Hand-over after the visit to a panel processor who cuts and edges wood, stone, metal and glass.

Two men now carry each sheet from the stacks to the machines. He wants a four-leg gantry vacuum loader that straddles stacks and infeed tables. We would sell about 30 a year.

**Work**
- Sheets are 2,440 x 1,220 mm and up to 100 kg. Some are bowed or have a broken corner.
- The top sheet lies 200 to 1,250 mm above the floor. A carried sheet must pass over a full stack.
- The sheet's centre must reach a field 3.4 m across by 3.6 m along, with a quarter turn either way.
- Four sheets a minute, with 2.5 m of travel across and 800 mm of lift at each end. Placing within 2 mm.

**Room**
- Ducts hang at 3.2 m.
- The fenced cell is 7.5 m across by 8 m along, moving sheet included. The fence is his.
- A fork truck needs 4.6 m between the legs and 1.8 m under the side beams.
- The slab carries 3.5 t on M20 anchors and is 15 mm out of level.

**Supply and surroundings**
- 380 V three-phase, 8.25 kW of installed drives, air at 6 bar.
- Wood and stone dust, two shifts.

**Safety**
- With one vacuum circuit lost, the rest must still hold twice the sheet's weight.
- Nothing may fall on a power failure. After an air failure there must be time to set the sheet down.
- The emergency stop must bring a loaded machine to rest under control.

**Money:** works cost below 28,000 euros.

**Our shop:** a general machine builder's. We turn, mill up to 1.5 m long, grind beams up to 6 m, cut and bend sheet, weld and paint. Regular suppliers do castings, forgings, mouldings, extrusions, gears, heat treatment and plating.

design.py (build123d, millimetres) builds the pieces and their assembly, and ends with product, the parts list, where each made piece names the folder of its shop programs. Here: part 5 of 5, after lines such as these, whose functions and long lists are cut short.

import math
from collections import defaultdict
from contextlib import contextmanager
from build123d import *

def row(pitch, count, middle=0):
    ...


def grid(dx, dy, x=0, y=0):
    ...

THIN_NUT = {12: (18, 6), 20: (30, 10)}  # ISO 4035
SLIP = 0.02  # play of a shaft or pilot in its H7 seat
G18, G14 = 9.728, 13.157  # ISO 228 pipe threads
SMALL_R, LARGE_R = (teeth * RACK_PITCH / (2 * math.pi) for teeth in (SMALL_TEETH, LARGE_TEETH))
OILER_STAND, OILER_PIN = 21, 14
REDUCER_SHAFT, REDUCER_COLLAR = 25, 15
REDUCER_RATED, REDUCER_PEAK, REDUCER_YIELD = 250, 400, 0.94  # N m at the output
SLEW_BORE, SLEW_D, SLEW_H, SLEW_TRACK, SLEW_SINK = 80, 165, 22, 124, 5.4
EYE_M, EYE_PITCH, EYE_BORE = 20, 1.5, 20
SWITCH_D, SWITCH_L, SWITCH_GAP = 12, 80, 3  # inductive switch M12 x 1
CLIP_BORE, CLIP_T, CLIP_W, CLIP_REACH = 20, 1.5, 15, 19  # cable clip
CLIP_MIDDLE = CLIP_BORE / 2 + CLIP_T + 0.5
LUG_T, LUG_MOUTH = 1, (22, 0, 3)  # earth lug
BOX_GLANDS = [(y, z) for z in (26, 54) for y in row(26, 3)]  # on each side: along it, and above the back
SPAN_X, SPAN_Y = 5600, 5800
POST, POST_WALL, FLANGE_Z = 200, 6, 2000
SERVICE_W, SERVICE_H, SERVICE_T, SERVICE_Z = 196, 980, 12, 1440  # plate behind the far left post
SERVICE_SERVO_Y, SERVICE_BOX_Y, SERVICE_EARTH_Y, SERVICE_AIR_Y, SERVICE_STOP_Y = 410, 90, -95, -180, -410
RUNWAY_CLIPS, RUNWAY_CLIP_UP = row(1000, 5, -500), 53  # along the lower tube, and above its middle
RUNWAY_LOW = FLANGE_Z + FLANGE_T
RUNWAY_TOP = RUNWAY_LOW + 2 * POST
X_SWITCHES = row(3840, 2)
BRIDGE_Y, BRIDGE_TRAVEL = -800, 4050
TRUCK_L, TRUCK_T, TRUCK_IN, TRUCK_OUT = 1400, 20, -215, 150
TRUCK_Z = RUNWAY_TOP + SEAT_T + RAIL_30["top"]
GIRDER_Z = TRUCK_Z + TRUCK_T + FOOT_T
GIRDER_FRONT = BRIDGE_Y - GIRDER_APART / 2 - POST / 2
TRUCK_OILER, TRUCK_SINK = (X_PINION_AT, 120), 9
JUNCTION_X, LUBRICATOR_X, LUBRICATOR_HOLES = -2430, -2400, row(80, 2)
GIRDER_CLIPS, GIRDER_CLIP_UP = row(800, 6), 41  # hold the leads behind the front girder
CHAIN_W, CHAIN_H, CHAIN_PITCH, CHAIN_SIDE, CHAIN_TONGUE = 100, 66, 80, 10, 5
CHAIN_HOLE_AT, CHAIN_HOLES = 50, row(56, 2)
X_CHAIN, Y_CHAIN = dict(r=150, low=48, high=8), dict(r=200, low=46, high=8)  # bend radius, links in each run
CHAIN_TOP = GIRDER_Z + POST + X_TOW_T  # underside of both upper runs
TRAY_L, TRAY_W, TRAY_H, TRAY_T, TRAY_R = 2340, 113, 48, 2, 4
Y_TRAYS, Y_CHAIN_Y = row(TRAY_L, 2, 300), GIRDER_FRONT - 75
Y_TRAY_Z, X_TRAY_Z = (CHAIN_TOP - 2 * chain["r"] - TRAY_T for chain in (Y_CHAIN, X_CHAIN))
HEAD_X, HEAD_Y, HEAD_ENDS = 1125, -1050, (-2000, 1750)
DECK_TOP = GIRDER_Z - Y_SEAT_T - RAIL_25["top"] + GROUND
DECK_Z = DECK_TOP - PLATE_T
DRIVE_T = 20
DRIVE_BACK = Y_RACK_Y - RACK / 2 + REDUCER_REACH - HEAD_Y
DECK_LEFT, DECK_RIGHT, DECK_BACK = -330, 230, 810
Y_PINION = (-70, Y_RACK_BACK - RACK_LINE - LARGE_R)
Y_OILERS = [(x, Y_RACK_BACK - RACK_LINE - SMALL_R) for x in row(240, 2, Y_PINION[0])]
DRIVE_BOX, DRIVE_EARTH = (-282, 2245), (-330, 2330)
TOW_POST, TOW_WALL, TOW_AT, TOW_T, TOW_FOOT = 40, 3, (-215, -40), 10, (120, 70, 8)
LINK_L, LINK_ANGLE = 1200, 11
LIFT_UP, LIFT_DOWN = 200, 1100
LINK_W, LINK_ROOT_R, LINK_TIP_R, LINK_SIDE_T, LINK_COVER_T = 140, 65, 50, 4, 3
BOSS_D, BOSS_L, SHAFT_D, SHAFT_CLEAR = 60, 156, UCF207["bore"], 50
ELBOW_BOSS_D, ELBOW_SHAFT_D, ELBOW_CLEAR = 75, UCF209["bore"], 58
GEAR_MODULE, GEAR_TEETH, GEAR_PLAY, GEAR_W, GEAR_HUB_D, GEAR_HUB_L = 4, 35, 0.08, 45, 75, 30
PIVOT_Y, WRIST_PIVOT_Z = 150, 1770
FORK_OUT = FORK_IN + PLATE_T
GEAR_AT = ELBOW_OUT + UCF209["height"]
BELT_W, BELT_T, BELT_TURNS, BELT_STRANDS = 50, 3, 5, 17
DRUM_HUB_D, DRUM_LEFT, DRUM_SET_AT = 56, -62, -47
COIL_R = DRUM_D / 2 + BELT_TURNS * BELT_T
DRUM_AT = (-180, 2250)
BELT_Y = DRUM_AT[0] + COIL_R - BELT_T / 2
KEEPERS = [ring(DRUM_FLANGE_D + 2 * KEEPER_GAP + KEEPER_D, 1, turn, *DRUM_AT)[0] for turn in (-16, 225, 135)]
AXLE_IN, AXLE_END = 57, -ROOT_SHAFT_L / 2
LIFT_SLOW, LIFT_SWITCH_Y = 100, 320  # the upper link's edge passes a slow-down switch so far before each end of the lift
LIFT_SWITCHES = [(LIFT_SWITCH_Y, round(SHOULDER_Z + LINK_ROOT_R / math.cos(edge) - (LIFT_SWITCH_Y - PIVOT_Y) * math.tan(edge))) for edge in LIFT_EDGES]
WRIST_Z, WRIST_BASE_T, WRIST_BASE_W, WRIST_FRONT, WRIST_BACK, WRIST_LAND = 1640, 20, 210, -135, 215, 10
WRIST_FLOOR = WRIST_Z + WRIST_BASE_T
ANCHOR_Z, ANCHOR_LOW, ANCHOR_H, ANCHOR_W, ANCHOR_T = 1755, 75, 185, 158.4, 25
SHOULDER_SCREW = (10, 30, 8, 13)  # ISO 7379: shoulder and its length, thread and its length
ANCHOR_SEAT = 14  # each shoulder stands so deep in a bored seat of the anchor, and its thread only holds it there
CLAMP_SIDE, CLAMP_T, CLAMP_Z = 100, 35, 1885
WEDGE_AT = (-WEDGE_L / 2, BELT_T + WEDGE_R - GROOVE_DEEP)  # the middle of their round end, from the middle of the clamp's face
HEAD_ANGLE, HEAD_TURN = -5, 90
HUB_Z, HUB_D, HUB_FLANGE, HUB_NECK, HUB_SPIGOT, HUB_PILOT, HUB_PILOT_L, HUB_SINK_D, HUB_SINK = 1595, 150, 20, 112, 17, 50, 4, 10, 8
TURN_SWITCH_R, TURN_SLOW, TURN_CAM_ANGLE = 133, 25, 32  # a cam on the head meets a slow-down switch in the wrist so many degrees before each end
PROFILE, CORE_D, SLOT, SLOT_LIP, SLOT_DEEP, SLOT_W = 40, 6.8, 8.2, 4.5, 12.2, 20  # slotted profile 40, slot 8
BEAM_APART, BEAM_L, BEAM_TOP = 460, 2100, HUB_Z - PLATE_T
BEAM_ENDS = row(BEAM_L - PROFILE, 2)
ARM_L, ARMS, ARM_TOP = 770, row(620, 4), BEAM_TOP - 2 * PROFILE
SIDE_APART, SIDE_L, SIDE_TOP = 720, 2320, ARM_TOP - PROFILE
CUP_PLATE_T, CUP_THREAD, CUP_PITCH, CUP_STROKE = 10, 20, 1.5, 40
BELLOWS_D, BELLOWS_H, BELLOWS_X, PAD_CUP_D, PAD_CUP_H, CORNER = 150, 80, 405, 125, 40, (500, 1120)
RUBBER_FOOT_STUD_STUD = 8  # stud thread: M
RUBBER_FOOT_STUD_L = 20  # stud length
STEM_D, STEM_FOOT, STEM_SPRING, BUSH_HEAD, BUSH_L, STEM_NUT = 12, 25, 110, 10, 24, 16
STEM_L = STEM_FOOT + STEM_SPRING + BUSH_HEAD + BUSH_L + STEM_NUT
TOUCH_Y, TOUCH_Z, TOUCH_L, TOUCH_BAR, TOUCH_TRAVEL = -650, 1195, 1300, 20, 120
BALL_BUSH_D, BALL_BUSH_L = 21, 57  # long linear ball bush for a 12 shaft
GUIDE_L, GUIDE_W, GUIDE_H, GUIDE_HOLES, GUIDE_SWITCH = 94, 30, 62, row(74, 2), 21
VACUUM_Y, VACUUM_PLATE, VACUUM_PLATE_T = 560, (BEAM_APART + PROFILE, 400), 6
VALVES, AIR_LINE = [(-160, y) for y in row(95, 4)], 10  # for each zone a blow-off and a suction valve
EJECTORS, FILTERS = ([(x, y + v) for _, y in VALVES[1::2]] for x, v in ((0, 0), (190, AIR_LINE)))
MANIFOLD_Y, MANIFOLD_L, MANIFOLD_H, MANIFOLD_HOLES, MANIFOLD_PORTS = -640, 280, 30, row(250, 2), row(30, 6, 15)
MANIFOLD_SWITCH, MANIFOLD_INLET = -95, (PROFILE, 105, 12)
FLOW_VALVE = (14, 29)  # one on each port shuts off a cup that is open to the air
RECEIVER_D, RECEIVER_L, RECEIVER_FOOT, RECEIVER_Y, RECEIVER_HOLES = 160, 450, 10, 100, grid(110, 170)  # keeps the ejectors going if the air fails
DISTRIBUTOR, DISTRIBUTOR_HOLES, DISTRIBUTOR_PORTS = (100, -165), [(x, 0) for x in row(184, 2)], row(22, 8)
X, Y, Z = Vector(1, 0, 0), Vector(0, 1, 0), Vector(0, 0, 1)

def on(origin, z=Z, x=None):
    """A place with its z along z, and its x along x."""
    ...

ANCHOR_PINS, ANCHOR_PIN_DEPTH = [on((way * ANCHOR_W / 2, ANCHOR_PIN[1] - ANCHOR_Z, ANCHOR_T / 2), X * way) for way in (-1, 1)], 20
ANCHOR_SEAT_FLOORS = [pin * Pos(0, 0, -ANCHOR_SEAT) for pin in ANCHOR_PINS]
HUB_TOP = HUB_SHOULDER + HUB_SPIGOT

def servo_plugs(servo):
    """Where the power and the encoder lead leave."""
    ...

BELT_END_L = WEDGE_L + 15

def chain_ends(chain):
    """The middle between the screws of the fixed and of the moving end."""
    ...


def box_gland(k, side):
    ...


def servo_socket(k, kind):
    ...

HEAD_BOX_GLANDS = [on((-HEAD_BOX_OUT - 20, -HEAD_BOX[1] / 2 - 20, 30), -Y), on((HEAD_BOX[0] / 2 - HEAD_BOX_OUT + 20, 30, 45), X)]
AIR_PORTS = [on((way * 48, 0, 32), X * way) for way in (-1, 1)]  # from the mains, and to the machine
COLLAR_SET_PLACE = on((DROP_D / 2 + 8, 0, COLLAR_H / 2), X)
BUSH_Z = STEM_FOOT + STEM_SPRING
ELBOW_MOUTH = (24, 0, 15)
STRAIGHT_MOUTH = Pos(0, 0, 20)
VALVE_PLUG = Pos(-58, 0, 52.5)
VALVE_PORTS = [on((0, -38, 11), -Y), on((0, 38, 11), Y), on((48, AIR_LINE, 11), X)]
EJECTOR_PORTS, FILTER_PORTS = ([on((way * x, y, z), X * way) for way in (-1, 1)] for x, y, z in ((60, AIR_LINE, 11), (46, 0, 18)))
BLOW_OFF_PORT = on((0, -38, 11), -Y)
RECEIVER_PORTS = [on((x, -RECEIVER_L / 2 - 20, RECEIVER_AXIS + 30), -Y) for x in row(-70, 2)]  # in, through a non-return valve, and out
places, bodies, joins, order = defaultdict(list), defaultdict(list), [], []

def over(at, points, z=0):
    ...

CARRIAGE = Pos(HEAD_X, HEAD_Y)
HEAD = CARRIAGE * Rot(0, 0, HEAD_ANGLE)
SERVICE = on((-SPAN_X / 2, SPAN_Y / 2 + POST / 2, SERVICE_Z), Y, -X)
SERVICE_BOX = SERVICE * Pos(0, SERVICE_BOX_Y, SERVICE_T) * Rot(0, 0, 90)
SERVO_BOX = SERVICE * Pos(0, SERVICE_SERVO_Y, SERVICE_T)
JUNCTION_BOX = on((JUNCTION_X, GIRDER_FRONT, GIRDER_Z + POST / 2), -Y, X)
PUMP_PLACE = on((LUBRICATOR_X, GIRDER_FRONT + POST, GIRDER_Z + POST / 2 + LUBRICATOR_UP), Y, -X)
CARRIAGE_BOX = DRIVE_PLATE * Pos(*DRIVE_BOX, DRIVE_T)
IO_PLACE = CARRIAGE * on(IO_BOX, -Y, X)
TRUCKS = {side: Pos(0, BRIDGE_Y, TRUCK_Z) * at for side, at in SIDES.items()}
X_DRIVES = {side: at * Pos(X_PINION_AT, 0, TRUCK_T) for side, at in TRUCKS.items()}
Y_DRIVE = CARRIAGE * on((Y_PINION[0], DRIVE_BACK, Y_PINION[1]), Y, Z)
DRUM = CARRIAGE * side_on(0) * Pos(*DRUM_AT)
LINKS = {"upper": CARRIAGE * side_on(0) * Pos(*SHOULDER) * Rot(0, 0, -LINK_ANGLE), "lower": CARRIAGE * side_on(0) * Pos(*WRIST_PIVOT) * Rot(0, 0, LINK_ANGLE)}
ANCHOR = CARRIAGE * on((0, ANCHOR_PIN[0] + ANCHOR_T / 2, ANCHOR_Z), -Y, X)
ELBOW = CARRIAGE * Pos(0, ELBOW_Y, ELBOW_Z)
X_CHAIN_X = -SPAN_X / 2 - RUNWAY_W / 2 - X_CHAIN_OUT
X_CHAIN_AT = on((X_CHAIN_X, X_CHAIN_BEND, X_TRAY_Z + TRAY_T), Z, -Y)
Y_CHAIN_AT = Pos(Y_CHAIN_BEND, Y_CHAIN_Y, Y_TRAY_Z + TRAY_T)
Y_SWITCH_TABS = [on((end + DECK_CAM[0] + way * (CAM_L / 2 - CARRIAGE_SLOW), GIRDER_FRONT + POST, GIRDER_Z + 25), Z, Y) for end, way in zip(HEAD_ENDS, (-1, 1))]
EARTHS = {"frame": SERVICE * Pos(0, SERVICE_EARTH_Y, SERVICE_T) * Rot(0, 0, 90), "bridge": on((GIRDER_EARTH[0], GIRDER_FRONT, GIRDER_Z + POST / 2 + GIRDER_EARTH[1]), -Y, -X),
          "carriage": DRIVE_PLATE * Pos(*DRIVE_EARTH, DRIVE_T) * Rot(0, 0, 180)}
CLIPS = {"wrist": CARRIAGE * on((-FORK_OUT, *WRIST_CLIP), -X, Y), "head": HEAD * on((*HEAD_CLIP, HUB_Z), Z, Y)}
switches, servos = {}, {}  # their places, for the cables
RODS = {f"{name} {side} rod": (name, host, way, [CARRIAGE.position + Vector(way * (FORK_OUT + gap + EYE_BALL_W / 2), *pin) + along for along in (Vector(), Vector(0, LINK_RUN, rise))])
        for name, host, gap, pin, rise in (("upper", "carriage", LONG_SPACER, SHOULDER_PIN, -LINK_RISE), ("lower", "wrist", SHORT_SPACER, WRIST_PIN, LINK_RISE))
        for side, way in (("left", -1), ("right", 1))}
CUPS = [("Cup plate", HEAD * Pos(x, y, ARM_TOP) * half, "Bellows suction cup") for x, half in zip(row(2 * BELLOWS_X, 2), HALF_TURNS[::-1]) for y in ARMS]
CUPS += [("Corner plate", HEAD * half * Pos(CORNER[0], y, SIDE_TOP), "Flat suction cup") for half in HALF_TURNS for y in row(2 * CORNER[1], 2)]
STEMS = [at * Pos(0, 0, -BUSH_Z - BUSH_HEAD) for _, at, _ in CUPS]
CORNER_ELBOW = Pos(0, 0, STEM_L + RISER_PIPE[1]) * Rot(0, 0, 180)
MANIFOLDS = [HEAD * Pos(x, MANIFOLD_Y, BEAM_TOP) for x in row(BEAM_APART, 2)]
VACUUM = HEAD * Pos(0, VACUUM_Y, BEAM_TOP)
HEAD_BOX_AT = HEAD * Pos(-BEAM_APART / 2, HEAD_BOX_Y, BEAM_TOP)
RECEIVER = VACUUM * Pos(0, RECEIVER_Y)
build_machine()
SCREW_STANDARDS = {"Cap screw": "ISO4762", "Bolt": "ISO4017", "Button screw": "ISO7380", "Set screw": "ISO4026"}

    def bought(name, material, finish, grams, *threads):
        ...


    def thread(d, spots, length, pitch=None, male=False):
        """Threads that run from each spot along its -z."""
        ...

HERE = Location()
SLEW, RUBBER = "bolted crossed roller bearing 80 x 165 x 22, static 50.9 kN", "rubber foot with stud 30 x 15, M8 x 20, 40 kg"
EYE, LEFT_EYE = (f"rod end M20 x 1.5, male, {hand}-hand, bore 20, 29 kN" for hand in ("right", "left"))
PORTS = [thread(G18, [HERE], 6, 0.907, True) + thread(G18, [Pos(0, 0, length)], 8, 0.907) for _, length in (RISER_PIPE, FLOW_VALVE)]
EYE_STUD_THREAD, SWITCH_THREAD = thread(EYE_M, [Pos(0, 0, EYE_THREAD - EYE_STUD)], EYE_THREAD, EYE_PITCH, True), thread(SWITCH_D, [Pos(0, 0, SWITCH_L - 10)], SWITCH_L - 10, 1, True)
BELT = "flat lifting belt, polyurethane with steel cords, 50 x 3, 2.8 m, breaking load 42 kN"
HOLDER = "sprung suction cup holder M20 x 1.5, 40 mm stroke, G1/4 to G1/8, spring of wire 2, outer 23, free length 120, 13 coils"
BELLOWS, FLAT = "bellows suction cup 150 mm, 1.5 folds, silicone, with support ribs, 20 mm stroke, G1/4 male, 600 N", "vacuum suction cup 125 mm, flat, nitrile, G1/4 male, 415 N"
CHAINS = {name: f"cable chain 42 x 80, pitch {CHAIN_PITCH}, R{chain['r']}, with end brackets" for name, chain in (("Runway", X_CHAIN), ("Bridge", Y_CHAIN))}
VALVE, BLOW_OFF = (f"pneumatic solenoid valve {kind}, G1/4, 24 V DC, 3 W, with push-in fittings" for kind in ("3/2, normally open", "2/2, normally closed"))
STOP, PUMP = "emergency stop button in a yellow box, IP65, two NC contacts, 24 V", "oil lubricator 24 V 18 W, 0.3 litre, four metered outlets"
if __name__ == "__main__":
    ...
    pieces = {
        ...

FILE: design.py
        "Thin nut M20x1.5, left-hand": bought("thin hexagon nut M20 x 1.5, left-hand, DIN 439", "zinc steel", "zinc steel", 36, thread(EYE_M, [Pos(0, 0, THIN_NUT[EYE_M][1])], THIN_NUT[EYE_M][1], EYE_PITCH)),
        "Rod end eye, left-hand": bought(LEFT_EYE, "zinc steel", "blackened steel", 246, EYE_STUD_THREAD),
        "Rod end ball, left-hand": bought(LEFT_EYE, "bearing steel", "chrome", 94),
        "Shoulder screw, thread lock": bought("hexagon socket shoulder screw 10 x 30, thread M8, class 12.9", "alloy steel 42CrMo4", "blackened steel", 33, thread(SHOULDER_SCREW[2], [HERE], SHOULDER_SCREW[3], male=True)),
        "Lift belt end": bought(BELT, "polyurethane rubber", "#58a04a rubber", 70),
        "Connector box": bought("connector box 150 x 130 x 80, grey, IP65, with terminals and twelve sockets", "aluminium", "#8e9094 paint", 1300),
        "Servo connector box": bought("connector box 150 x 130 x 80, grey, IP65, with ten screened through-connectors M23, five for power and five for encoders", "aluminium", "#8e9094 paint", 2000),
        "Head box": bought("sheet steel terminal box 110 x 150 x 110, beige, IP65, with terminals and two glands", "mild steel", "#b9b9ab paint", 1300),
        "Angle bracket": bought("angle bracket 40 x 80 for profile, slot 8, die-cast", "aluminium", "aluminium", 95),
        "Linear ball bush": bought("linear ball bush 12 x 21 x 57, long, 657 N", "bearing steel", "bright steel", 80),
        "Rubber foot stud": bought(RUBBER, "zinc steel", "zinc steel", 16.3, thread(RUBBER_FOOT_STUD_STUD, [on((0, 0, 0), -Z)], RUBBER_FOOT_STUD_L, male=True)),
        "Rubber foot": bought(RUBBER, "rubber NR", "grey rubber", 9.4),
        "Heavy washer M8": bought("washer DIN 6340 8.4 x 23 x 4, hardened", "steel", "zinc steel", 11),
        "Vacuum manifold": bought("aluminium manifold, 7 outlets G1/8, 10 mm inlet", "aluminium", "aluminium", 800, thread(G18, [Pos(0, y, MANIFOLD_H) for y in MANIFOLD_PORTS + [MANIFOLD_SWITCH]], 10, 0.907)),
        "Slot nut M8": bought("T-slot nut for profile, slot 8, M8, steel", "mild steel", "zinc steel", 12.6, thread(8, [Pos(0, 0, 1.2)], 7.6)),
        "Washer M8": {"bought": "ISO7089 M8"},
        "Profile cap 40x80": bought("end cap for profile 40 x 80, slot 8", "PA6", "#b4b6b8 plastic", 12),
        "Profile cap 40x40": bought("end cap for profile 40 x 40, slot 8", "PA6", "black plastic", 6),
        "Cup holder bush": bought(HOLDER, "brass", "nickel", 85, thread(CUP_THREAD, [Pos(0, 0, BUSH_Z + BUSH_HEAD + BUSH_L)], BUSH_L, CUP_PITCH, True)),
        "Cup holder stem": bought(HOLDER, "stainless steel 304", "bright steel", 210, thread(G14, [on((0, 0, 0), -Z)], 12, 1.337), thread(G18, [Pos(0, 0, STEM_L)], 9, 0.907)),
        "Cup holder spring": bought(HOLDER, "spring steel", "blackened steel", 22),
        "Thin nut M20x1.5": {"bought": "ISO4035 M20x1.5"},
        "Bellows suction cup fitting": bought(BELLOWS, "aluminium", "aluminium", 45, thread(G14, [Pos(0, 0, 9.5)], 9.5, 1.337, True)),
        "Bellows suction cup": bought(BELLOWS, "silicone rubber", "#a9abad rubber", 230),
        "Push-in fitting": bought("push-in fitting, straight, G1/8 male to 8 mm tube", "brass", "nickel", 14, thread(G18, [HERE], 6, 0.907, True)),
        "Flat suction cup fitting": bought(FLAT, "aluminium", "aluminium", 45, thread(G14, [Pos(0, 0, 9.5)], 9.5, 1.337, True)),
        "Flat suction cup": bought(FLAT, "rubber NBR", "black rubber", 260),
        "Push-in elbow": bought("push-in elbow G1/8, 8 mm tube, 10 bar", "brass and PBT", "black plastic", 16, thread(G18, [HERE], 6, 0.907, True)),
        "Riser pipe": bought("extension G1/8, 45 long", "aluminium", "black paint", 33, PORTS[0]),
        "Flow valve": bought("vacuum saving valve G1/8, shuts at 25 l/min, then passes 10 l/min", "aluminium", "aluminium", 9, PORTS[1]),
        "Air receiver": bought("air receiver 7 litres, 11 bar, with feet, drain and a non-return valve in its inlet", "aluminium", "aluminium", 2800, thread(6, over(HERE, RECEIVER_HOLES), RECEIVER_FOOT + 2)),
        "Blow-off valve body": bought(BLOW_OFF, "aluminium", "aluminium", 125),
        "Blow-off valve coil": bought(BLOW_OFF, "PA6 over copper", "black plastic", 98),
        "Solenoid valve body": bought(VALVE, "aluminium", "aluminium", 125),
        "Solenoid valve coil": bought(VALVE, "PA6 over copper", "black plastic", 98),
        "Blanking plug": bought("blanking plug for a push-in fitting, 10 mm", "PBT", "black plastic", 3),
        "Vacuum ejector": bought("multi-stage vacuum ejector, 200 l/min, -84 kPa, with non-return valve, blow-off port and silencer", "PBT", "black plastic", 190),
        "Vacuum filter": bought("vacuum filter, 200 l/min, with bracket and 10 mm fittings", "PC", "black plastic", 150),
        "Sensor distributor": bought("sensor and actuator distributor, eight M12 sockets with plugs, 24 V 2 A, IP67", "PBT", "black plastic", 260),
        "Vacuum switch": bought("digital vacuum switch, 0 to -101 kPa, G1/8, 24 V", "ABS", "#8e9094 plastic", 60, thread(G18, [HERE], 7, 0.907, True)),
        "Thin nut M12x1": {"bought": "ISO4035 M12x1"},
        "Proximity switch": bought("inductive proximity switch M12 x 1, 4 mm, PNP NC, 24 V", "brass", "nickel", 35, SWITCH_THREAD),
        "Proximity switch NO": bought("inductive proximity switch M12 x 1, 4 mm, PNP NO, 24 V", "brass", "nickel", 35, SWITCH_THREAD),
        "Shaft collar": bought("shaft collar 12 x 28 x 11 for a set screw M6", "steel", "zinc steel", 42, thread(6, [COLLAR_SET_PLACE], 8)),
        "Tube plug": bought("plug for square tube 20 x 20 x 2", "LDPE", "black plastic", 3),
        "Runway cable chain lying run": bought(CHAINS["Runway"], "PA6", "black plastic", 7900),
        "Runway cable chain towed run": bought(CHAINS["Runway"], "PA6", "black plastic", 2100),
        "Nut M6": {"bought": "ISO4032 M6"},
        "Bridge cable chain lying run": bought(CHAINS["Bridge"], "PA6", "black plastic", 7600),
        "Bridge cable chain towed run": bought(CHAINS["Bridge"], "PA6", "black plastic", 2600),
        "Earth lug": bought("ring terminal 6 mm2, M6", "copper", "tin", 3),
        "Toothed washer M6": bought("toothed lock washer DIN 6798 A 6.4", "spring steel", "zinc steel", 0.4),
        "Air filter regulator": bought("air filter regulator G3/8 with shut-off valve, gauge, pressure switch and bracket, 10 bar", "aluminium", "#8e9094 paint", 520),
        "Emergency stop box": bought(STOP, "ABS", "yellow plastic", 111),
        "Emergency stop button": bought(STOP, "PA6", "red plastic", 28),
        "Lubricator pump": bought(PUMP, "aluminium", "#23281f paint", 900),
        "Lubricator tank": bought(PUMP, "PC", "#b9bd62 plastic", 150),
        **{name: {"bought": f"{standard} {name.split(',')[0].split()[-1]}", "finish": "blackened steel"} for kind, standard in SCREW_STANDARDS.items() for name in places if name.startswith(kind + " M")},
    }

    def point(at, *local):
        return [round(u, 3) for u in (at * Pos(*(local or (0, 0, 0)))).position]

    def way(at, local=Z):
        return [round(u, 5) + 0.0 for u in (at * Pos(local)).position - at.position]

    def hinge(name, host, at, moves=None, **more):
        return {"name": name, "type": "hinge", "on": host, "moves": moves or name, "at": point(at), "axis": way(at), **more}

    def slide(name, host, at, axis, travel, **more):
        return {"name": name, "type": "slide", "on": host, "moves": name, "at": point(at), "axis": list(axis), "range": travel, **more}

    def of(body, piece):
        return next(name for name in bodies[body] if name.rpartition("-")[0] == piece)

    def fits(*seats):
        return {"general": "ISO 2768-mK", "features": [{"at": list(at), "d": d, "size": size, "ra": 1.6} for at, d, size in seats]}

    def rack_at(body, at):
        """The length of rack that a pinion stands on."""
        racks = [(name, places["Rack"][int(name.rpartition("-")[2]) - 1]) for name in bodies[body] if name.startswith("Rack-")]
        return min(racks, key=lambda rack: (rack[1].position - at.position).length)[0]

    BRIDGE_RANGE, CARRIAGE_RANGE = row(BRIDGE_TRAVEL, 2, -BRIDGE_Y), [x - HEAD_X for x in HEAD_ENDS]
    BELT_R = COIL_R - BELT_T / 2
    DRUM_RATIO = math.radians(BELT_R)
    elbow_pivots = {name: at * Pos(LINK_L, 0) for name, at in LINKS.items()}
    oilers = dict(zip(("right oiler", "left oiler", "first oiler", "second oiler"), places["Oiler axle"]))
    # each wheel on a rack: its place, the joint that it follows, the body with the rack, its pitch radius and its sense
    rolling = [(f"{side} pinion", X_DRIVES[side], "bridge", "frame", SMALL_R, sense) for side, sense in (("right", -1), ("left", 1))]
    rolling += [(f"{side} oiler", oilers[f"{side} oiler"], "bridge", "frame", SMALL_R, sense) for side, sense in (("right", -1), ("left", 1))]
    rolling += [("carriage pinion", Y_DRIVE, "carriage", "bridge", LARGE_R, -1)] + [(name, oilers[name], "carriage", "bridge", SMALL_R, -1) for name in ("first oiler", "second oiler")]
    outputs = {"right": "right pinion", "left": "left pinion", "carriage": "carriage pinion", "hoist": "drum", "turn": "head turn"}

    def drive(joint, name, speed, gain=1):
        """gain: from the torque at the reducer's output to the joint. A servo peaks at 2.5 times its rating; the reducer may bear less."""
        _, at, servo = servos[name]
        kind, torque = servo["name"], servo["torque"] * servo["ratio"] * REDUCER_YIELD
        stator = f"{kind} servo stator-{places[f'{kind} servo stator'].index(at) + 1}"
        return {"joint": joint, "by": [stator, of(f"{name} rotor", f"{kind} servo rotor")], "rated": round(gain * min(torque, REDUCER_RATED)),
                "peak": round(gain * min(2.5 * torque, REDUCER_PEAK)), "speed": speed, "brake": True}

    def cable(d, *corners, finish="black rubber"):
        """Runs straight from corner to corner and rounds each; a corner is (body, point) or (body, point, radius)."""
        spots = [corner[1] for corner in corners]
        runs = [b - a for a, b in zip(spots, spots[1:])]
        through = [(corners[0][0], spots[0], runs[0])]
        for k, ((body, spot, *radius), come, go) in enumerate(zip(corners[1:], runs, runs[1:])):
            u, v = come.normalized(), go.normalized()
            half = math.acos(max(-1, min(u.dot(v), 1))) / 2
            if half < 0.01:
                through.append((body, spot, u))
                continue
            room = min(come.length * (0.9 if k == 0 else 0.49), go.length * (0.9 if k == len(runs) - 2 else 0.49))
            cut = min((radius[0] if radius else 4.5 * d) * math.tan(half), room)
            middle = spot + (v - u).normalized() * cut * math.tan(half / 2)
            through += [(body, spot - u * cut, u), (body, middle, u + v), (body, spot + v * cut, v)]
        through.append((corners[-1][0], spots[-1], runs[-1]))
        return {"d": d, "finish": finish, "through": [[body, [round(u, 1) for u in spot], [round(u, 3) for u in heading.normalized()]] for body, spot, heading in through]}

    def via(body, at, *spots):
        """Corners on one body, in the coordinates of that place; a fourth number is the radius."""
        return [(body, (at * Pos(*spot[:3])).position, *spot[3:]) for spot in spots]

    def moved(corners, *by):
        return [(body, spot + Vector(*by), *radius) for body, spot, *radius in corners]

    def out_of(body, mouth, straight, x=0, y=0):
        return via(body, mouth, (x, y, 0), (x, y, straight))

    def into(*mouth):
        return out_of(*mouth)[::-1]

    def in_chain(chain, at, fixed, moving, lane, layer):
        """layer: toward the inside of the bend."""
        r, low = chain["r"] - layer, CHAIN_H / 2 + layer
        (start, _), (end, _) = chain_ends(chain)
        return via(fixed, at, (start - CHAIN_HOLE_AT, lane, low)) + via(moving, at, (r, lane, low, r), (r, lane, low + 2 * r, r), (end, lane, low + 2 * r))

    def servo_leads(name, onward, last, straight, d=10):
        """The power lead and the encoder lead, each in one length and in a layer of its own."""
        host, at, servo = servos[name]
        lane, leads = LANES[name], []
        for kind, (size, layer, plug) in enumerate(zip((d, 7), row(2 * LAYER, 2), servo_plugs(servo))):
            socket = SERVO_BOX * servo_socket(-1 - list(LANES).index(name), kind)
            leads.append(cable(size, *out_of("frame", socket, 90), *to_bridge(lane, layer, socket.position.Y), *onward(lane, layer),
                               *moved(last, *[8 * kind] * 3), *into(host, at * on(plug, X), straight + 14 * kind)))
        return leads

    def switch_tail(name, straight):
        body, at = switches[name]
        return out_of(body, at * Pos(0, 0, SWITCH_L), straight)

    def along_arm(lane):
        """In an arch down through the deck's window, along the left side of both links, and in a loop at the elbow."""
        return (via("carriage", CARRIAGE, (ARM_LANE, 470 + lane, DECK_TOP + 340 + lane, 70)) + via("upper link", LINKS["upper"], (300 + lane, -lane, ARM_LANE), (740, -lane, ARM_LANE))
                + via("elbow", ELBOW, (ARM_LANE, -158 - lane, 130 - lane, 70), (ARM_LANE, -158 - lane, lane - 130, 70)) + via("lower link", LINKS["lower"], (740, lane, ARM_LANE), (330, lane, ARM_LANE)))

    def to_wrist(lane, out=0):
        """From the lower link in a bight, and through the wrist's clip."""
        return via("wrist", CLIPS["wrist"], (400, -40 + lane, 145 + out), (250, CLIP_REACH + lane, CLIP_MIDDLE + out), (-90, CLIP_REACH + lane, CLIP_MIDDLE + out))

    def to_head(lane):
        """On in a loop to the head's clip, with slack for a quarter turn each way."""
        return (to_wrist(lane) + via("wrist", CLIPS["wrist"], (-90, 40 + lane, 200))
                + via("head", CLIPS["head"], (-210, 160 + lane, 45 - 2 * lane), (-210, CLIP_REACH + lane, CLIP_MIDDLE), (60, CLIP_REACH + lane, CLIP_MIDDLE)))

    def behind_girder(end, out, up):
        """Through the clips behind the front girder, so far off their middles."""
        y, z = GIRDER_BACK + CLIP_MIDDLE + out, GIRDER_Z + POST / 2 + GIRDER_CLIP_UP + CLIP_REACH + up
        return via("bridge", HERE, (GIRDER_CLIPS[0] - 100, y, z), (end, y, z))

    def to_carriage(lane, layer):
        """Through the bridge's chain, and along the tow plate to behind its post."""
        return (via("bridge", HERE, (Y_TRAYS[0] - TRAY_L / 2 - 110 + layer, Y_CHAIN_Y - lane, Y_TRAY_Z + TRAY_T + CHAIN_H / 2 + layer)) + in_chain(Y_CHAIN, Y_CHAIN_AT, "bridge", "carriage", -lane, layer)
                + via("carriage", CARRIAGE, (TOW_AT[0] - lane, Y_CHAIN_Y - HEAD_Y - lane, CHAIN_MID - layer), (TOW_AT[0] - lane, 50 + lane, CHAIN_MID - layer)))

    def to_bridge(lane, layer, y):
        """Up the back of the far left post, and through the runway's chain."""
        x = X_CHAIN_X + lane
        return (via("frame", HERE, (x, y, RUNWAY_TOP - 60), (x, y, X_TRAY_Z + TRAY_T + CHAIN_H / 2 + layer)) + in_chain(X_CHAIN, X_CHAIN_AT, "frame", "bridge", lane, layer)
                + via("bridge", HERE, (x, GIRDER_BACK + 120 - lane, CHAIN_MID - layer)))

    def over_truck(lane, layer):
        return via("bridge", HERE, (JUNCTION_X - 150 - lane, GIRDER_BACK + 120 - lane, CHAIN_MID - layer))

    def over_bridge(lane, layer):
        """From the one chain over the girder's end, and on through the other."""
        y, z = Y_CHAIN_Y - lane + LANE, CHAIN_MID - layer
        return over_truck(lane, layer) + via("bridge", HERE, (JUNCTION_X - 150 - lane, y, z), (JUNCTION_X + 120 - layer, y, z)) + to_carriage(lane - LANE, -layer)

    def gland(box, k, side):
        return box * box_gland(k, side)

    LANE, LAYER = 13, 8  # the cables lie in the chains in six lanes and two layers
    LANES = dict(zip(("left", "right", "carriage", "hoist", "turn", "signals"), row(LANE, 6)))
    GIRDER_BACK, CHAIN_MID, ARM_LANE, POST_BACK = GIRDER_FRONT + POST, CHAIN_TOP + CHAIN_H / 2, -LINK_W / 2 - 15, SPAN_Y / 2 + POST / 2

    AIR_UNIT, STOP_BOX, TOP = SERVICE * Pos(0, SERVICE_AIR_Y, SERVICE_T), SERVICE * Pos(0, SERVICE_STOP_Y, SERVICE_T), VACUUM * Pos(0, 0, VACUUM_PLATE_T)
    valves, ejectors, filters = (over(TOP, spots) for spots in (VALVES, EJECTORS, FILTERS))
    sockets = [TOP * Pos(*DISTRIBUTOR) * Pos(x, 0, 40) for x in DISTRIBUTOR_PORTS]
    left, right = ([gland(JUNCTION_BOX, k, side) for k in range(len(BOX_GLANDS))] for side in (-1, 1))

    # Supply: the cabinet stands apart; its leads plug into the two connector boxes on the far left post.
    #   380 V three-phase, through the isolator, a 25 A breaker and the main contactor to five servo drives, each behind its own breaker and with a braking resistor:
    #     6 A (15 A peak) for each bridge servo and the carriage servo, 12 A (30 A peak) for the hoist, 3 A (8 A peak) for the head's turn.
    #   24 V, 10 A, fused, from the cabinet's power supply: five brakes 3.8 A, lubricator 0.75 A, four valves 0.5 A, twelve switches 0.2 A.
    #     All but the brakes are fed through the trunk, behind a 2 A fuse of its own.
    #   Earth: a core in each power lead and in the signal trunk, and a lead of its own to frame, bridge and carriage.
    #   Air, 6 bar, through the filter regulator and one hose to the receiver on the head, and from there to the row of four valves. In each zone the suction
    #     valve (normally open) feeds the ejector, behind whose non-return valve the vacuum stays; to let go, it shuts and the blow-off valve (normally closed) opens.
    #     Either zone's six cups stand all round the sheet's middle and hold it alone. If the air fails, the sheet is set down on what the receiver holds.
    # Each servo has a screened power lead (4 x 1.5, and the brake's pair from its drive's brake output) and a screened encoder lead, each in one length.
    #   The junction boxes take 24 V and signals only, from one trunk (18 x 0.5 and an earth core of 6), with one cable in a gland.
    # Slow-down, slack, touch, pressure and vacuum switches go to inputs of the PLC, valves and lubricator to its outputs. A tripped slow-down switch holds
    #   its axis to a creep toward that end (bridge and carriage 250 mm/s, lift 100 mm/s, head 15 deg/s), and the range ends 20 before the buffers;
    #   the slack switch stops the hoist from lowering. With the head in the lower half of the lift, the bridge's ramps are held to 1.4 m/s2.
    # The stop button's two contacts go to the safety relay, for a stop of category 1: each drive brakes on a set ramp that leaves the small arm bearings no margin, so they must be larger, but keeps
    #   the belt taut (bridge and carriage 1.4 m/s2, eased in over 0.25 s; lift 3 m/s2; head 180 deg/s2), or harder once past a slow-down switch. After 1.3 s the relay takes
    #   their torque off, opens the contactor and drops all five brakes. If the power fails, the brakes alone stop the bridge in 0.15 m, the carriage in 0.4 m and the head in 25 degrees.
    #   The vacuum stays on. The fence and light curtains round the machine are the user's, and go to the same relay.
    # Cables lie in chains, bows and clips; the ties between those are left out
    cables = [{"d": BELT_T, "finish": "#58a04a rubber", "through": [[body, point(CARRIAGE, x, BELT_Y, z), [0, 0, -1]] for body, z in (("carriage", DRUM_AT[1]), ("carriage", KEEPERS[0][1]), ("belt end", CLAMP_Z + WEDGE_AT[0] + BELT_END_L))]}
              for x in row(BELT_W / BELT_STRANDS, BELT_STRANDS)]  # the flat belt's free length is drawn as a row of round strands
    # Servos
    cables += servo_leads("left", over_truck, via("bridge", HERE, (JUNCTION_X - 117, BRIDGE_Y - 8, CHAIN_MID + 40)), 60)
    cables += servo_leads("right", lambda lane, layer: via("bridge", HERE, (JUNCTION_X + 100, GIRDER_BACK + 120 - lane, CHAIN_MID - layer)),
                          via("bridge", HERE, (JUNCTION_X + 125, GIRDER_BACK + 12, GIRDER_Z + 165)) + behind_girder(-JUNCTION_X + 150, -3.5, -3.5), 83)
    cables += servo_leads("carriage", over_bridge, via("carriage", CARRIAGE, (Y_PINION[0], 30, CHAIN_MID - 110)), 60)
    cables += servo_leads("hoist", over_bridge, via("carriage", CARRIAGE, (TOW_AT[0], 115, DECK_TOP + 8), (DECK_RIGHT + 115, 115, DECK_TOP + 8), (DECK_RIGHT + 115, 115, DRUM_AT[1])), 60, d=12)
    cables += servo_leads("turn", over_bridge, along_arm(22) + via("wrist", CARRIAGE, (ARM_LANE, 330, WRIST_PIVOT_Z + 110), (ARM_LANE, 215, WRIST_PIVOT_Z + 205), (0, 150, WRIST_PIVOT_Z + 205)), 70)
    # Signals and air, to the bridge, the carriage and the head
    front, rear = ([gland(box, k, -1) for k in range(len(BOX_GLANDS))] for box in (CARRIAGE_BOX, IO_PLACE))
    beside, lane = DECK_LEFT - 110, LANES["signals"]
    x = JUNCTION_X - 150 - lane
    cables += [
        cable(12, *out_of("frame", gland(SERVICE_BOX, 5, 1), 70), *via("frame", SERVICE, (128, 270, 100), (128, 540, 100)), *to_bridge(lane, LAYER, POST_BACK + 100), *over_truck(lane, LAYER),
              *via("bridge", HERE, (x, left[2].position.Y, CHAIN_MID - LAYER)), *into("bridge", left[2], left[2].position.X - x)),
        cable(8, *out_of("bridge", right[0], 60), *to_carriage(lane - LANE, -LAYER), *via("carriage", CARRIAGE, (beside, 100, DECK_TOP + 80), (beside, 100, DRIVE_BOX[1] + 26)), *into("carriage", front[2], 63)),
        cable(8, *out_of("carriage", front[0], 50), *into("carriage", rear[5], 50)),
        cable(7, *out_of("carriage", rear[2], 90), *via("carriage", CARRIAGE, (beside - 25, 32, DECK_TOP + 60), (beside - 25, 300, DECK_TOP + 60)), *along_arm(0),
              *to_head(-5.5), *into("head", HEAD_BOX_AT * HEAD_BOX_GLANDS[0], 45)),
        cable(7, *out_of("head", HEAD_BOX_AT * HEAD_BOX_GLANDS[1], 70), *into("head", sockets[0], 45)),
        cable(10, *out_of("frame", AIR_UNIT * AIR_PORTS[1], 60), *via("frame", SERVICE, (108, 540, 85)), *to_bridge(lane, -LAYER, POST_BACK + 85), *over_bridge(lane, -LAYER),
              *along_arm(-20), *to_head(4), *via("head", HEAD, (-170, 200, BEAM_TOP + 27), (35, 220, BEAM_TOP - 10)), *into("head", RECEIVER * RECEIVER_PORTS[0], 110)),
        cable(10, *out_of("head", RECEIVER * RECEIVER_PORTS[1], 150), *into("head", valves[0] * VALVE_PORTS[0], 115)),
    ]
    wrist_ends = {"slack": (via("wrist", CARRIAGE, (-FORK_OUT - 85, -120, ANCHOR_Z)), 45), "turn": (via("wrist", CARRIAGE, (-FORK_OUT - 10, -TURN_SWITCH_R - 45, WRIST_FLOOR + 50)), 45)}
    for k, (name, (corners, straight)) in enumerate(wrist_ends.items()):
        x, z = beside - 50 + 12 * k, DECK_TOP + 80 - 10 * k
        cables.append(cable(5, *out_of("carriage", rear[3 + k], 115 - 12 * k), *via("carriage", CARRIAGE, (x, 4, z), (x, 310, z)), *along_arm(18 * k - 9), *to_wrist(-2, 6.5 - 13 * k), *corners, *switch_tail(name, straight)[::-1]))
    # Slow-down switches, lubricator, stop button and pressure switch
    inner, low = -SPAN_X / 2 + POST / 2, SERVICE_Z + SERVICE_BOX_Y - 150
    for k, y in enumerate(X_SWITCHES):
        z, end = RUNWAY_LOW + POST / 2 + RUNWAY_CLIP_UP + CLIP_REACH + 4 - 8 * k, gland(SERVICE_BOX, 2 + 3 * k, -1)
        cables.append(cable(5, *switch_tail(f"runway {k}", 90), *via("frame", HERE, (inner + 85, y - 120, z + 10, 100), (inner + 12, y - 60, z), (inner + 12, SPAN_Y / 2 - 200 - 12 * k, z), (inner + 12, SPAN_Y / 2 - 200 - 12 * k, low - 12 * k),
                                                                    (inner + 12, end.position.Y, low - 12 * k)), *into("frame", end, 55 + 12 * k)))
    for k in range(len(Y_SWITCH_TABS)):
        run = behind_girder(GIRDER_CLIPS[-2] + 100, -5, 5.3) if k else behind_girder(GIRDER_CLIPS[0] + 100, 1, 7)
        x = JUNCTION_X + 158 - 8 * k  # over the girder, and down behind it before the tow plate's way begins
        cables.append(cable(5, *out_of("bridge", right[1 + k], 63 - 8 * k), *via("bridge", HERE, (x, GIRDER_FRONT - 12, CHAIN_TOP), (x, GIRDER_BACK + 30, CHAIN_TOP), (x, GIRDER_BACK + 30, GIRDER_Z + 180 - 8 * k)),
                            *run, *switch_tail(f"girder {k}", 65)[::-1]))
    for k in range(len(LIFT_SWITCHES)):
        y = LIFT_SWITCH_Y + 45 + 10 * k
        cables.append(cable(5, *switch_tail(f"lift {k}", 30), *via("carriage", CARRIAGE, (FORK_OUT + 88, y, DECK_Z - 8), (DECK_LEFT + 130, y, DECK_Z - 8), (DECK_LEFT + 70, y, DECK_Z - 90), (beside + 20, y, DECK_Z - 90)), *into("carriage", rear[k], 45)))
    cables += [
        cable(6, *out_of("bridge", left[3], 30), *via("bridge", HERE, (JUNCTION_X - 125, GIRDER_FRONT - 54, GIRDER_Z - 35), (JUNCTION_X - 125, GIRDER_BACK + 44, GIRDER_Z - 35), (JUNCTION_X - 125, GIRDER_BACK + 44, GIRDER_Z + 60)), *into("bridge", PUMP_PLACE * on((0, -25, 44), -Y), 70)),
        cable(7, *out_of("frame", STOP_BOX * on((0, 34, 14), Y), 35), *via("frame", AIR_UNIT, (75, -120, 12), (75, 90, 12)), *into("frame", gland(SERVICE_BOX, 0, -1), 40)),
        cable(5, *out_of("frame", AIR_UNIT * on((-22, 25, 50), Y), 60), *into("frame", gland(SERVICE_BOX, 4, -1), 40)),
    ]
    # Earth leads, from the boxes' earth terminals
    EARTH = "#9db83a rubber"
    for body, mouth, straight in (("frame", gland(SERVICE_BOX, 1, -1), 20), ("bridge", left[0], 45), ("carriage", front[5], 40)):
        cables.append(cable(5, *out_of(body, EARTHS[body] * on(LUG_MOUTH, X), straight + 5), *into(body, mouth, straight), finish=EARTH))
    # Oil lines to the axles of the four felt pinions
    outlets = [PUMP_PLACE * on((x, -25, z), -Y) for x, z in grid(40, 48, 0, 44)]
    tops = {side: at * Pos(*TRUCK_OILER, TRUCK_T - 4) for side, at in TRUCKS.items()}
    cables += [
        cable(4, *out_of("bridge", outlets[3], 50), *into("bridge", tops["left"], 95), finish="clear"),
        cable(4, *out_of("bridge", outlets[1], 40), *via("bridge", HERE, (JUNCTION_X + 150, GIRDER_BACK + 50, GIRDER_Z + 90)), *behind_girder(-JUNCTION_X - 100, 5.3, -5),
              *via("bridge", HERE, (-JUNCTION_X + 150, tops["right"].position.Y, GIRDER_Z + 70)), *into("bridge", tops["right"], 95), finish="clear"),
    ]
    for k, (outlet, (x, z)) in enumerate(zip(outlets[::2], Y_OILERS)):
        y, over_top = DRIVE_BACK - DRIVE_T - OILER_STAND / 2, JUNCTION_X + 80 + 8 * k
        cables.append(cable(4, *out_of("bridge", outlet, 22 + 8 * k), *via("bridge", HERE, (over_top, GIRDER_BACK + 20, GIRDER_Z + 108 - 8 * k), (over_top, GIRDER_BACK + 20, CHAIN_TOP), (over_top, GIRDER_FRONT - 100, CHAIN_TOP)),
                            *to_carriage(LANES["signals"], LAYER * (2 * k - 1)), *via("carriage", CARRIAGE, (beside + 30, 130 + 8 * k, DECK_TOP + 60), (beside + 30, 130 + 8 * k, z - 85 - 8 * k), (beside + 30, y, z - 85 - 8 * k), (x, y, z - 85 - 8 * k), (x, y, z - 12)), finish="clear"))
    # On the head: leads to the distributor, and two vacuum zones
    cables += [cable(5, *out_of("head", valve * VALVE_PLUG, 40), *into("head", socket, 50)) for valve, socket in zip(valves, sockets[1:])]
    for at, socket, x in zip(MANIFOLDS, sockets[5:], row(BEAM_APART - 5 * PROFILE, 2)):
        cables.append(cable(5, *via("head", at, (0, MANIFOLD_SWITCH, MANIFOLD_H + 50), (0, MANIFOLD_SWITCH, MANIFOLD_H + 150, 60)),
                            *via("head", HEAD, (x, MANIFOLD_Y - 40, BEAM_TOP + 180, 60), (x, MANIFOLD_Y - 40, BEAM_TOP - 30), (x, 250, BEAM_TOP - 30), (x, 320, BEAM_TOP + 90)), *into("head", socket, 45)))
    cables += [
        cable(5, *switch_tail("touch", 30), *via("head", HEAD, (110, TOUCH_Y + 70, SIDE_TOP - 110), (110, TOUCH_Y + 70, BEAM_TOP - 45), (110, 250, BEAM_TOP - 45), (110, 320, BEAM_TOP + 70)), *into("head", sockets[7], 35)),
        *[cable(10, *via("head", one * VALVE_PORTS[1], (0, 0, 0)), *via("head", other * VALVE_PORTS[0], (0, 0, 0))) for one, other in zip(valves, valves[1:])],
    ]
    for blow_off, valve, ejector, strainer in zip(valves[::2], valves[1::2], ejectors, filters):
        cables += [cable(8, *out_of("head", blow_off * VALVE_PORTS[2], EJECTORS[0][0] - VALVES[0][0] - VALVE_PORTS[2].position.X), *via("head", ejector * BLOW_OFF_PORT, (0, 0, 0))),
                   cable(8, *via("head", valve * VALVE_PORTS[2], (0, 0, 0)), *via("head", ejector * EJECTOR_PORTS[0], (0, 0, 0))),
                   cable(10, *out_of("head", ejector * EJECTOR_PORTS[1], 18), *into("head", strainer * FILTER_PORTS[0], 18))]
    inlets = [at * on(MANIFOLD_INLET, X) for at in MANIFOLDS]
    cables += [
        cable(10, *out_of("head", filters[0] * FILTER_PORTS[1], 75), *into("head", inlets[1], 45)),
        cable(10, *out_of("head", filters[1] * FILTER_PORTS[1], 100), *via("head", HEAD, (336, 335, BEAM_TOP + 24), (-90, 335, BEAM_TOP + 12), (-90, 220, BEAM_TOP - 25), (-90, -300, BEAM_TOP - 25)), *into("head", inlets[0], 70)),
    ]
    # The hoses run inside the main beams, but for those to the cross arm beside the manifolds.
    # Those of three rows of cups cross to the other side, so that each zone's cups stand in opposite pairs about the middle.
    cups = [(HEAD.inverse() * stem).position for stem in STEMS]
    crosses = lambda cup: round(cup.Y) in (-CORNER[1], ARMS[0], ARMS[2])
    nearest = lambda k: (cups[k].Y > MANIFOLD_Y, abs(cups[k].Y - MANIFOLD_Y))  # on either side of the manifolds
    for at, side in zip(MANIFOLDS, (-1, 1)):
        zone = [k for k, cup in enumerate(cups) if (cup.X * side > 0) != crosses(cup)]
        for rank, (k, port) in enumerate(zip(sorted(zone, key=nearest), MANIFOLD_PORTS)):
            cup, flat, onward = cups[k], CUPS[k][2] == "Flat suction cup", math.copysign(1, cups[k].Y - MANIFOLD_Y)
            x, z, y = side * (BEAM_APART / 2 - PROFILE / 2 - 7), BEAM_TOP - 8 - 12 * rank, MANIFOLD_Y + port
            leave = max(BEAM_ENDS[0] + 90, min(cup.Y - 140 * onward, BEAM_ENDS[1] - 90))
            run = [(x - side * 28, y + 60 * onward, z), (x, y + 140 * onward, z), (x, leave, z)]
            if onward < 0 and not flat:  # over the beams
                run = [(side * 165, y - 80, BEAM_TOP + 90 + 6 * side), (-side * 180, y - 180, BEAM_TOP + 90 + 6 * side)]
            elif crosses(cup) and not flat:  # under the beams
                run += [(x - side * 50, leave + 50 + 6 * side, ARM_TOP - 12), (cup.X, leave + 50 + 6 * side, ARM_TOP - 12), (cup.X, leave + 50 + 6 * side, BEAM_TOP + 90, 80)]
            else:
                run += [(x - side * 15, leave + 50 * onward, BEAM_TOP + (60 + 6 * side if flat else 90), 80)]
                run += [(-x, BEAM_ENDS[0], BEAM_TOP + 60 + 6 * side)] * crosses(cup)
            mouth = MANIFOLD_H + FLOW_VALVE[1] + ELBOW_MOUTH[2]
            end = (into(f"cup {k + 1}", STEMS[k] * CORNER_ELBOW * on(ELBOW_MOUTH, X), 45) if flat
                   else via("head", STEMS[k], (0, 0, STEM_L + 130, 80)) + via(f"cup {k + 1}", STEMS[k] * Pos(0, 0, STEM_L) * STRAIGHT_MOUTH, (0, 0, 0)))
            cables.append(cable(8, *via("head", at, (-side * ELBOW_MOUTH[0], port, mouth), (-side * 62, port, mouth)), *via("head", HEAD, *run), *end))

    product = {
        "name": "Four-leg gantry vacuum panel loader with folding arm",
        "yearly": 30,
        "pieces": pieces,
        "bodies": dict(bodies),
        "joins": joins,
        "joints": [
            slide("bridge", "frame", Pos(0, BRIDGE_Y, TRUCK_Z), Y, BRIDGE_RANGE),
            slide("carriage", "bridge", Pos(HEAD_X, BRIDGE_Y, DECK_TOP), X, CARRIAGE_RANGE),
            {"name": "lift", "type": "cord", "on": "carriage", "moves": "belt end", "at": point(CARRIAGE, 0, BELT_Y, KEEPERS[0][1]), "axis": [0, 0, -1], "range": [-LIFT_UP, LIFT_DOWN]},
            # within about 1,300 of a post the head can strike it unless it stands lengthwise, and at the bottom of the lift its gussets even then; the controller must bar those poses
            hinge("head turn", "wrist", HEAD * Pos(0, 0, WRIST_Z), "head", range=row(2 * HEAD_TURN, 2, -HEAD_ANGLE)),
            hinge("drum", "carriage", DRUM, range=[round(-LIFT_DOWN / DRUM_RATIO), round(LIFT_UP / DRUM_RATIO)]),
            hinge("shoulder", "carriage", LINKS["upper"], "upper link"),
            hinge("upper elbow", "upper link", elbow_pivots["upper"], "elbow"),
            hinge("lower elbow", "elbow", elbow_pivots["lower"], "lower link"),
            hinge("wrist pivot", "lower link", LINKS["lower"], "wrist"),
            *[hinge(name, host, on(pins[0], X)) for name, (_, host, _, pins) in RODS.items()],
            *[hinge(name, follows, at) for name, at, follows, *_ in rolling],
            *[hinge(f"{name} rotor", host, at) for name, (host, at, _) in servos.items()],
            *[slide(f"cup {k}", "head", stem * Pos(0, 0, BUSH_Z), Z, [0, CUP_STROKE]) for k, stem in enumerate(STEMS, 1)],
            slide("touch bar", "head", HEAD * Pos(0, TOUCH_Y, SIDE_TOP), Z, [0, TOUCH_TRAVEL], holds_by="load"),
        ],
        "loops": [
            {"between": ["belt end", "wrist"], "at": point(ANCHOR * ANCHOR_PINS[1]), "axis": list(X)},
            *[{"between": [name, "elbow"], "at": list(pins[1]), "axis": list(X)} for name, (*_, pins) in RODS.items()],
        ],
        "couples": [
            {"follows": "lift", "drive": "drum", "ratio": -DRUM_RATIO, "drum": "Lift belt coil-1"},  # the coil's radius really runs from 75 to 66 over the lift
            {"follows": "lower elbow", "drive": "upper elbow", "ratio": 1, "between": ["Elbow gear-2", "Elbow gear-1"]},
            *[{"follows": name, "drive": follows, "ratio": sense * math.degrees(1 / r), "unit": True,
               "between": [next(n for n in bodies[name] if "pinion" in n), rack_at(fixed, at)]} for name, at, follows, fixed, r, sense in rolling],
            *[{"follows": f"{name} rotor", "drive": outputs[name], "ratio": servo["ratio"], "unit": True,
               "between": [of(f"{name} rotor", f"{servo['gearbox']} reducer input"), of("head" if name == "turn" else outputs[name], f"{servo['gearbox']} reducer output")]} for name, (_, _, servo) in servos.items()],
        ],
        "stops": [
            {"joint": "bridge", "at": BRIDGE_RANGE[1], "between": ["Truck plate-1", "Buffer rubber-1"]},
            {"joint": "bridge", "at": BRIDGE_RANGE[0], "between": ["Truck plate-1", "Buffer rubber-2"]},
            {"joint": "carriage", "at": CARRIAGE_RANGE[0], "between": ["Deck rib-1", "Buffer rubber-7"]},
            {"joint": "carriage", "at": CARRIAGE_RANGE[1], "between": ["Deck rib-2", "Buffer rubber-8"]},
            {"joint": "touch bar", "at": 0, "between": [of("touch bar", "End washer"), "Rod guide-1"]},
            {"joint": "touch bar", "at": TOUCH_TRAVEL, "between": ["Shaft collar-1", "Rod guide-1"]},
        ],
        "springs": [{"copy": f"Cup holder spring-{k}", "from": [f"cup {k}", point(stem, 0, 0, STEM_FOOT)], "to": ["head", point(stem, 0, 0, BUSH_Z)]} for k, stem in enumerate(STEMS, 1)],
        "drives": [
            drive("bridge", "right", 1000, gain=2 * 1000 / SMALL_R),
            drive("carriage", "carriage", 1400, gain=1000 / LARGE_R),
            drive("drum", "hoist", round(800 / DRUM_RATIO)),  # 800 mm/s at the belt, 3,640 rpm at the servo
            drive("head turn", "turn", 90, gain=0.96),  # less the loss of a further stage and the bearing
        ],
        "tools": [{"on": "Head plate-1", "at": point(HEAD, 0, 0, BEAM_TOP), "payload_kg": 100}],
        "cables": cables,
        "order": order,
        "show": [
            {"move": {"drum": -720}, "seconds": 1.3},
            {"move": {"drum": 80}, "seconds": 1.3},
            {"move": {"carriage": -2500, "bridge": 2100, "head turn": 95}, "seconds": 2.4},
            {"move": {"drum": -560}, "seconds": 1.1},
            {"move": {"drum": 0}, "seconds": 1},
            {"move": {"carriage": 0, "bridge": 0, "head turn": 0}, "seconds": 2.4},
        ],
        "tolerances": {
            "Pivot shaft": fits(((0, 0, 0), SHAFT_D - SLIP, "h6")),
            "Elbow shaft": fits(((0, 0, GEAR_AT / 2), ELBOW_SHAFT_D - SLIP, "h6")),
            "Drum axle": fits(((0, 0, AXLE_END + 20), SHAFT_D - SLIP, "h6"), ((0, 0, DRUM_LEFT + 20), REDUCER_SHAFT - SLIP, "h6")),
            "Link boss": fits(((0, 0, BOSS_L / 4), SHAFT_D, "H7")),
            "Elbow boss": fits(((0, 0, BOSS_L / 4), ELBOW_SHAFT_D, "H7")),
            "Elbow gear": fits(((0, 0, GEAR_W), ELBOW_SHAFT_D, "H7")),
            "Belt anchor": fits(*[(point(floor, 0, 0, ANCHOR_SEAT / 2), SHOULDER_SCREW[0], "H7") for floor in ANCHOR_SEAT_FLOORS]),
            "Rod guide": fits(((0, 0, GUIDE_H / 2), BALL_BUSH_D, "H7")),
            "Hoist drum": fits(((0, 0, 0), REDUCER_SHAFT, "H7")),
            "Head hub": fits(((0, 0, HUB_FLANGE), REDUCER_SHAFT, "H7"), ((0, 0, HUB_TOP - 5), SLEW_BORE - SLIP, "h6")),
            "together": [["Girder foot", "Truck plate"]],
        },
        "spec": {
            "grams": 3000000,
            "volts": 380,
            "watts": 8250,
            "flows": [{"of": "air", "bar": 0.8, "in": point(STEMS[0], 0, 0, -12), "out": point(STEMS[0], 0, 0, STEM_L + 15), "bore": 5}],  # from a cup to its hose; it is 0.8 bar of vacuum
        },
    }
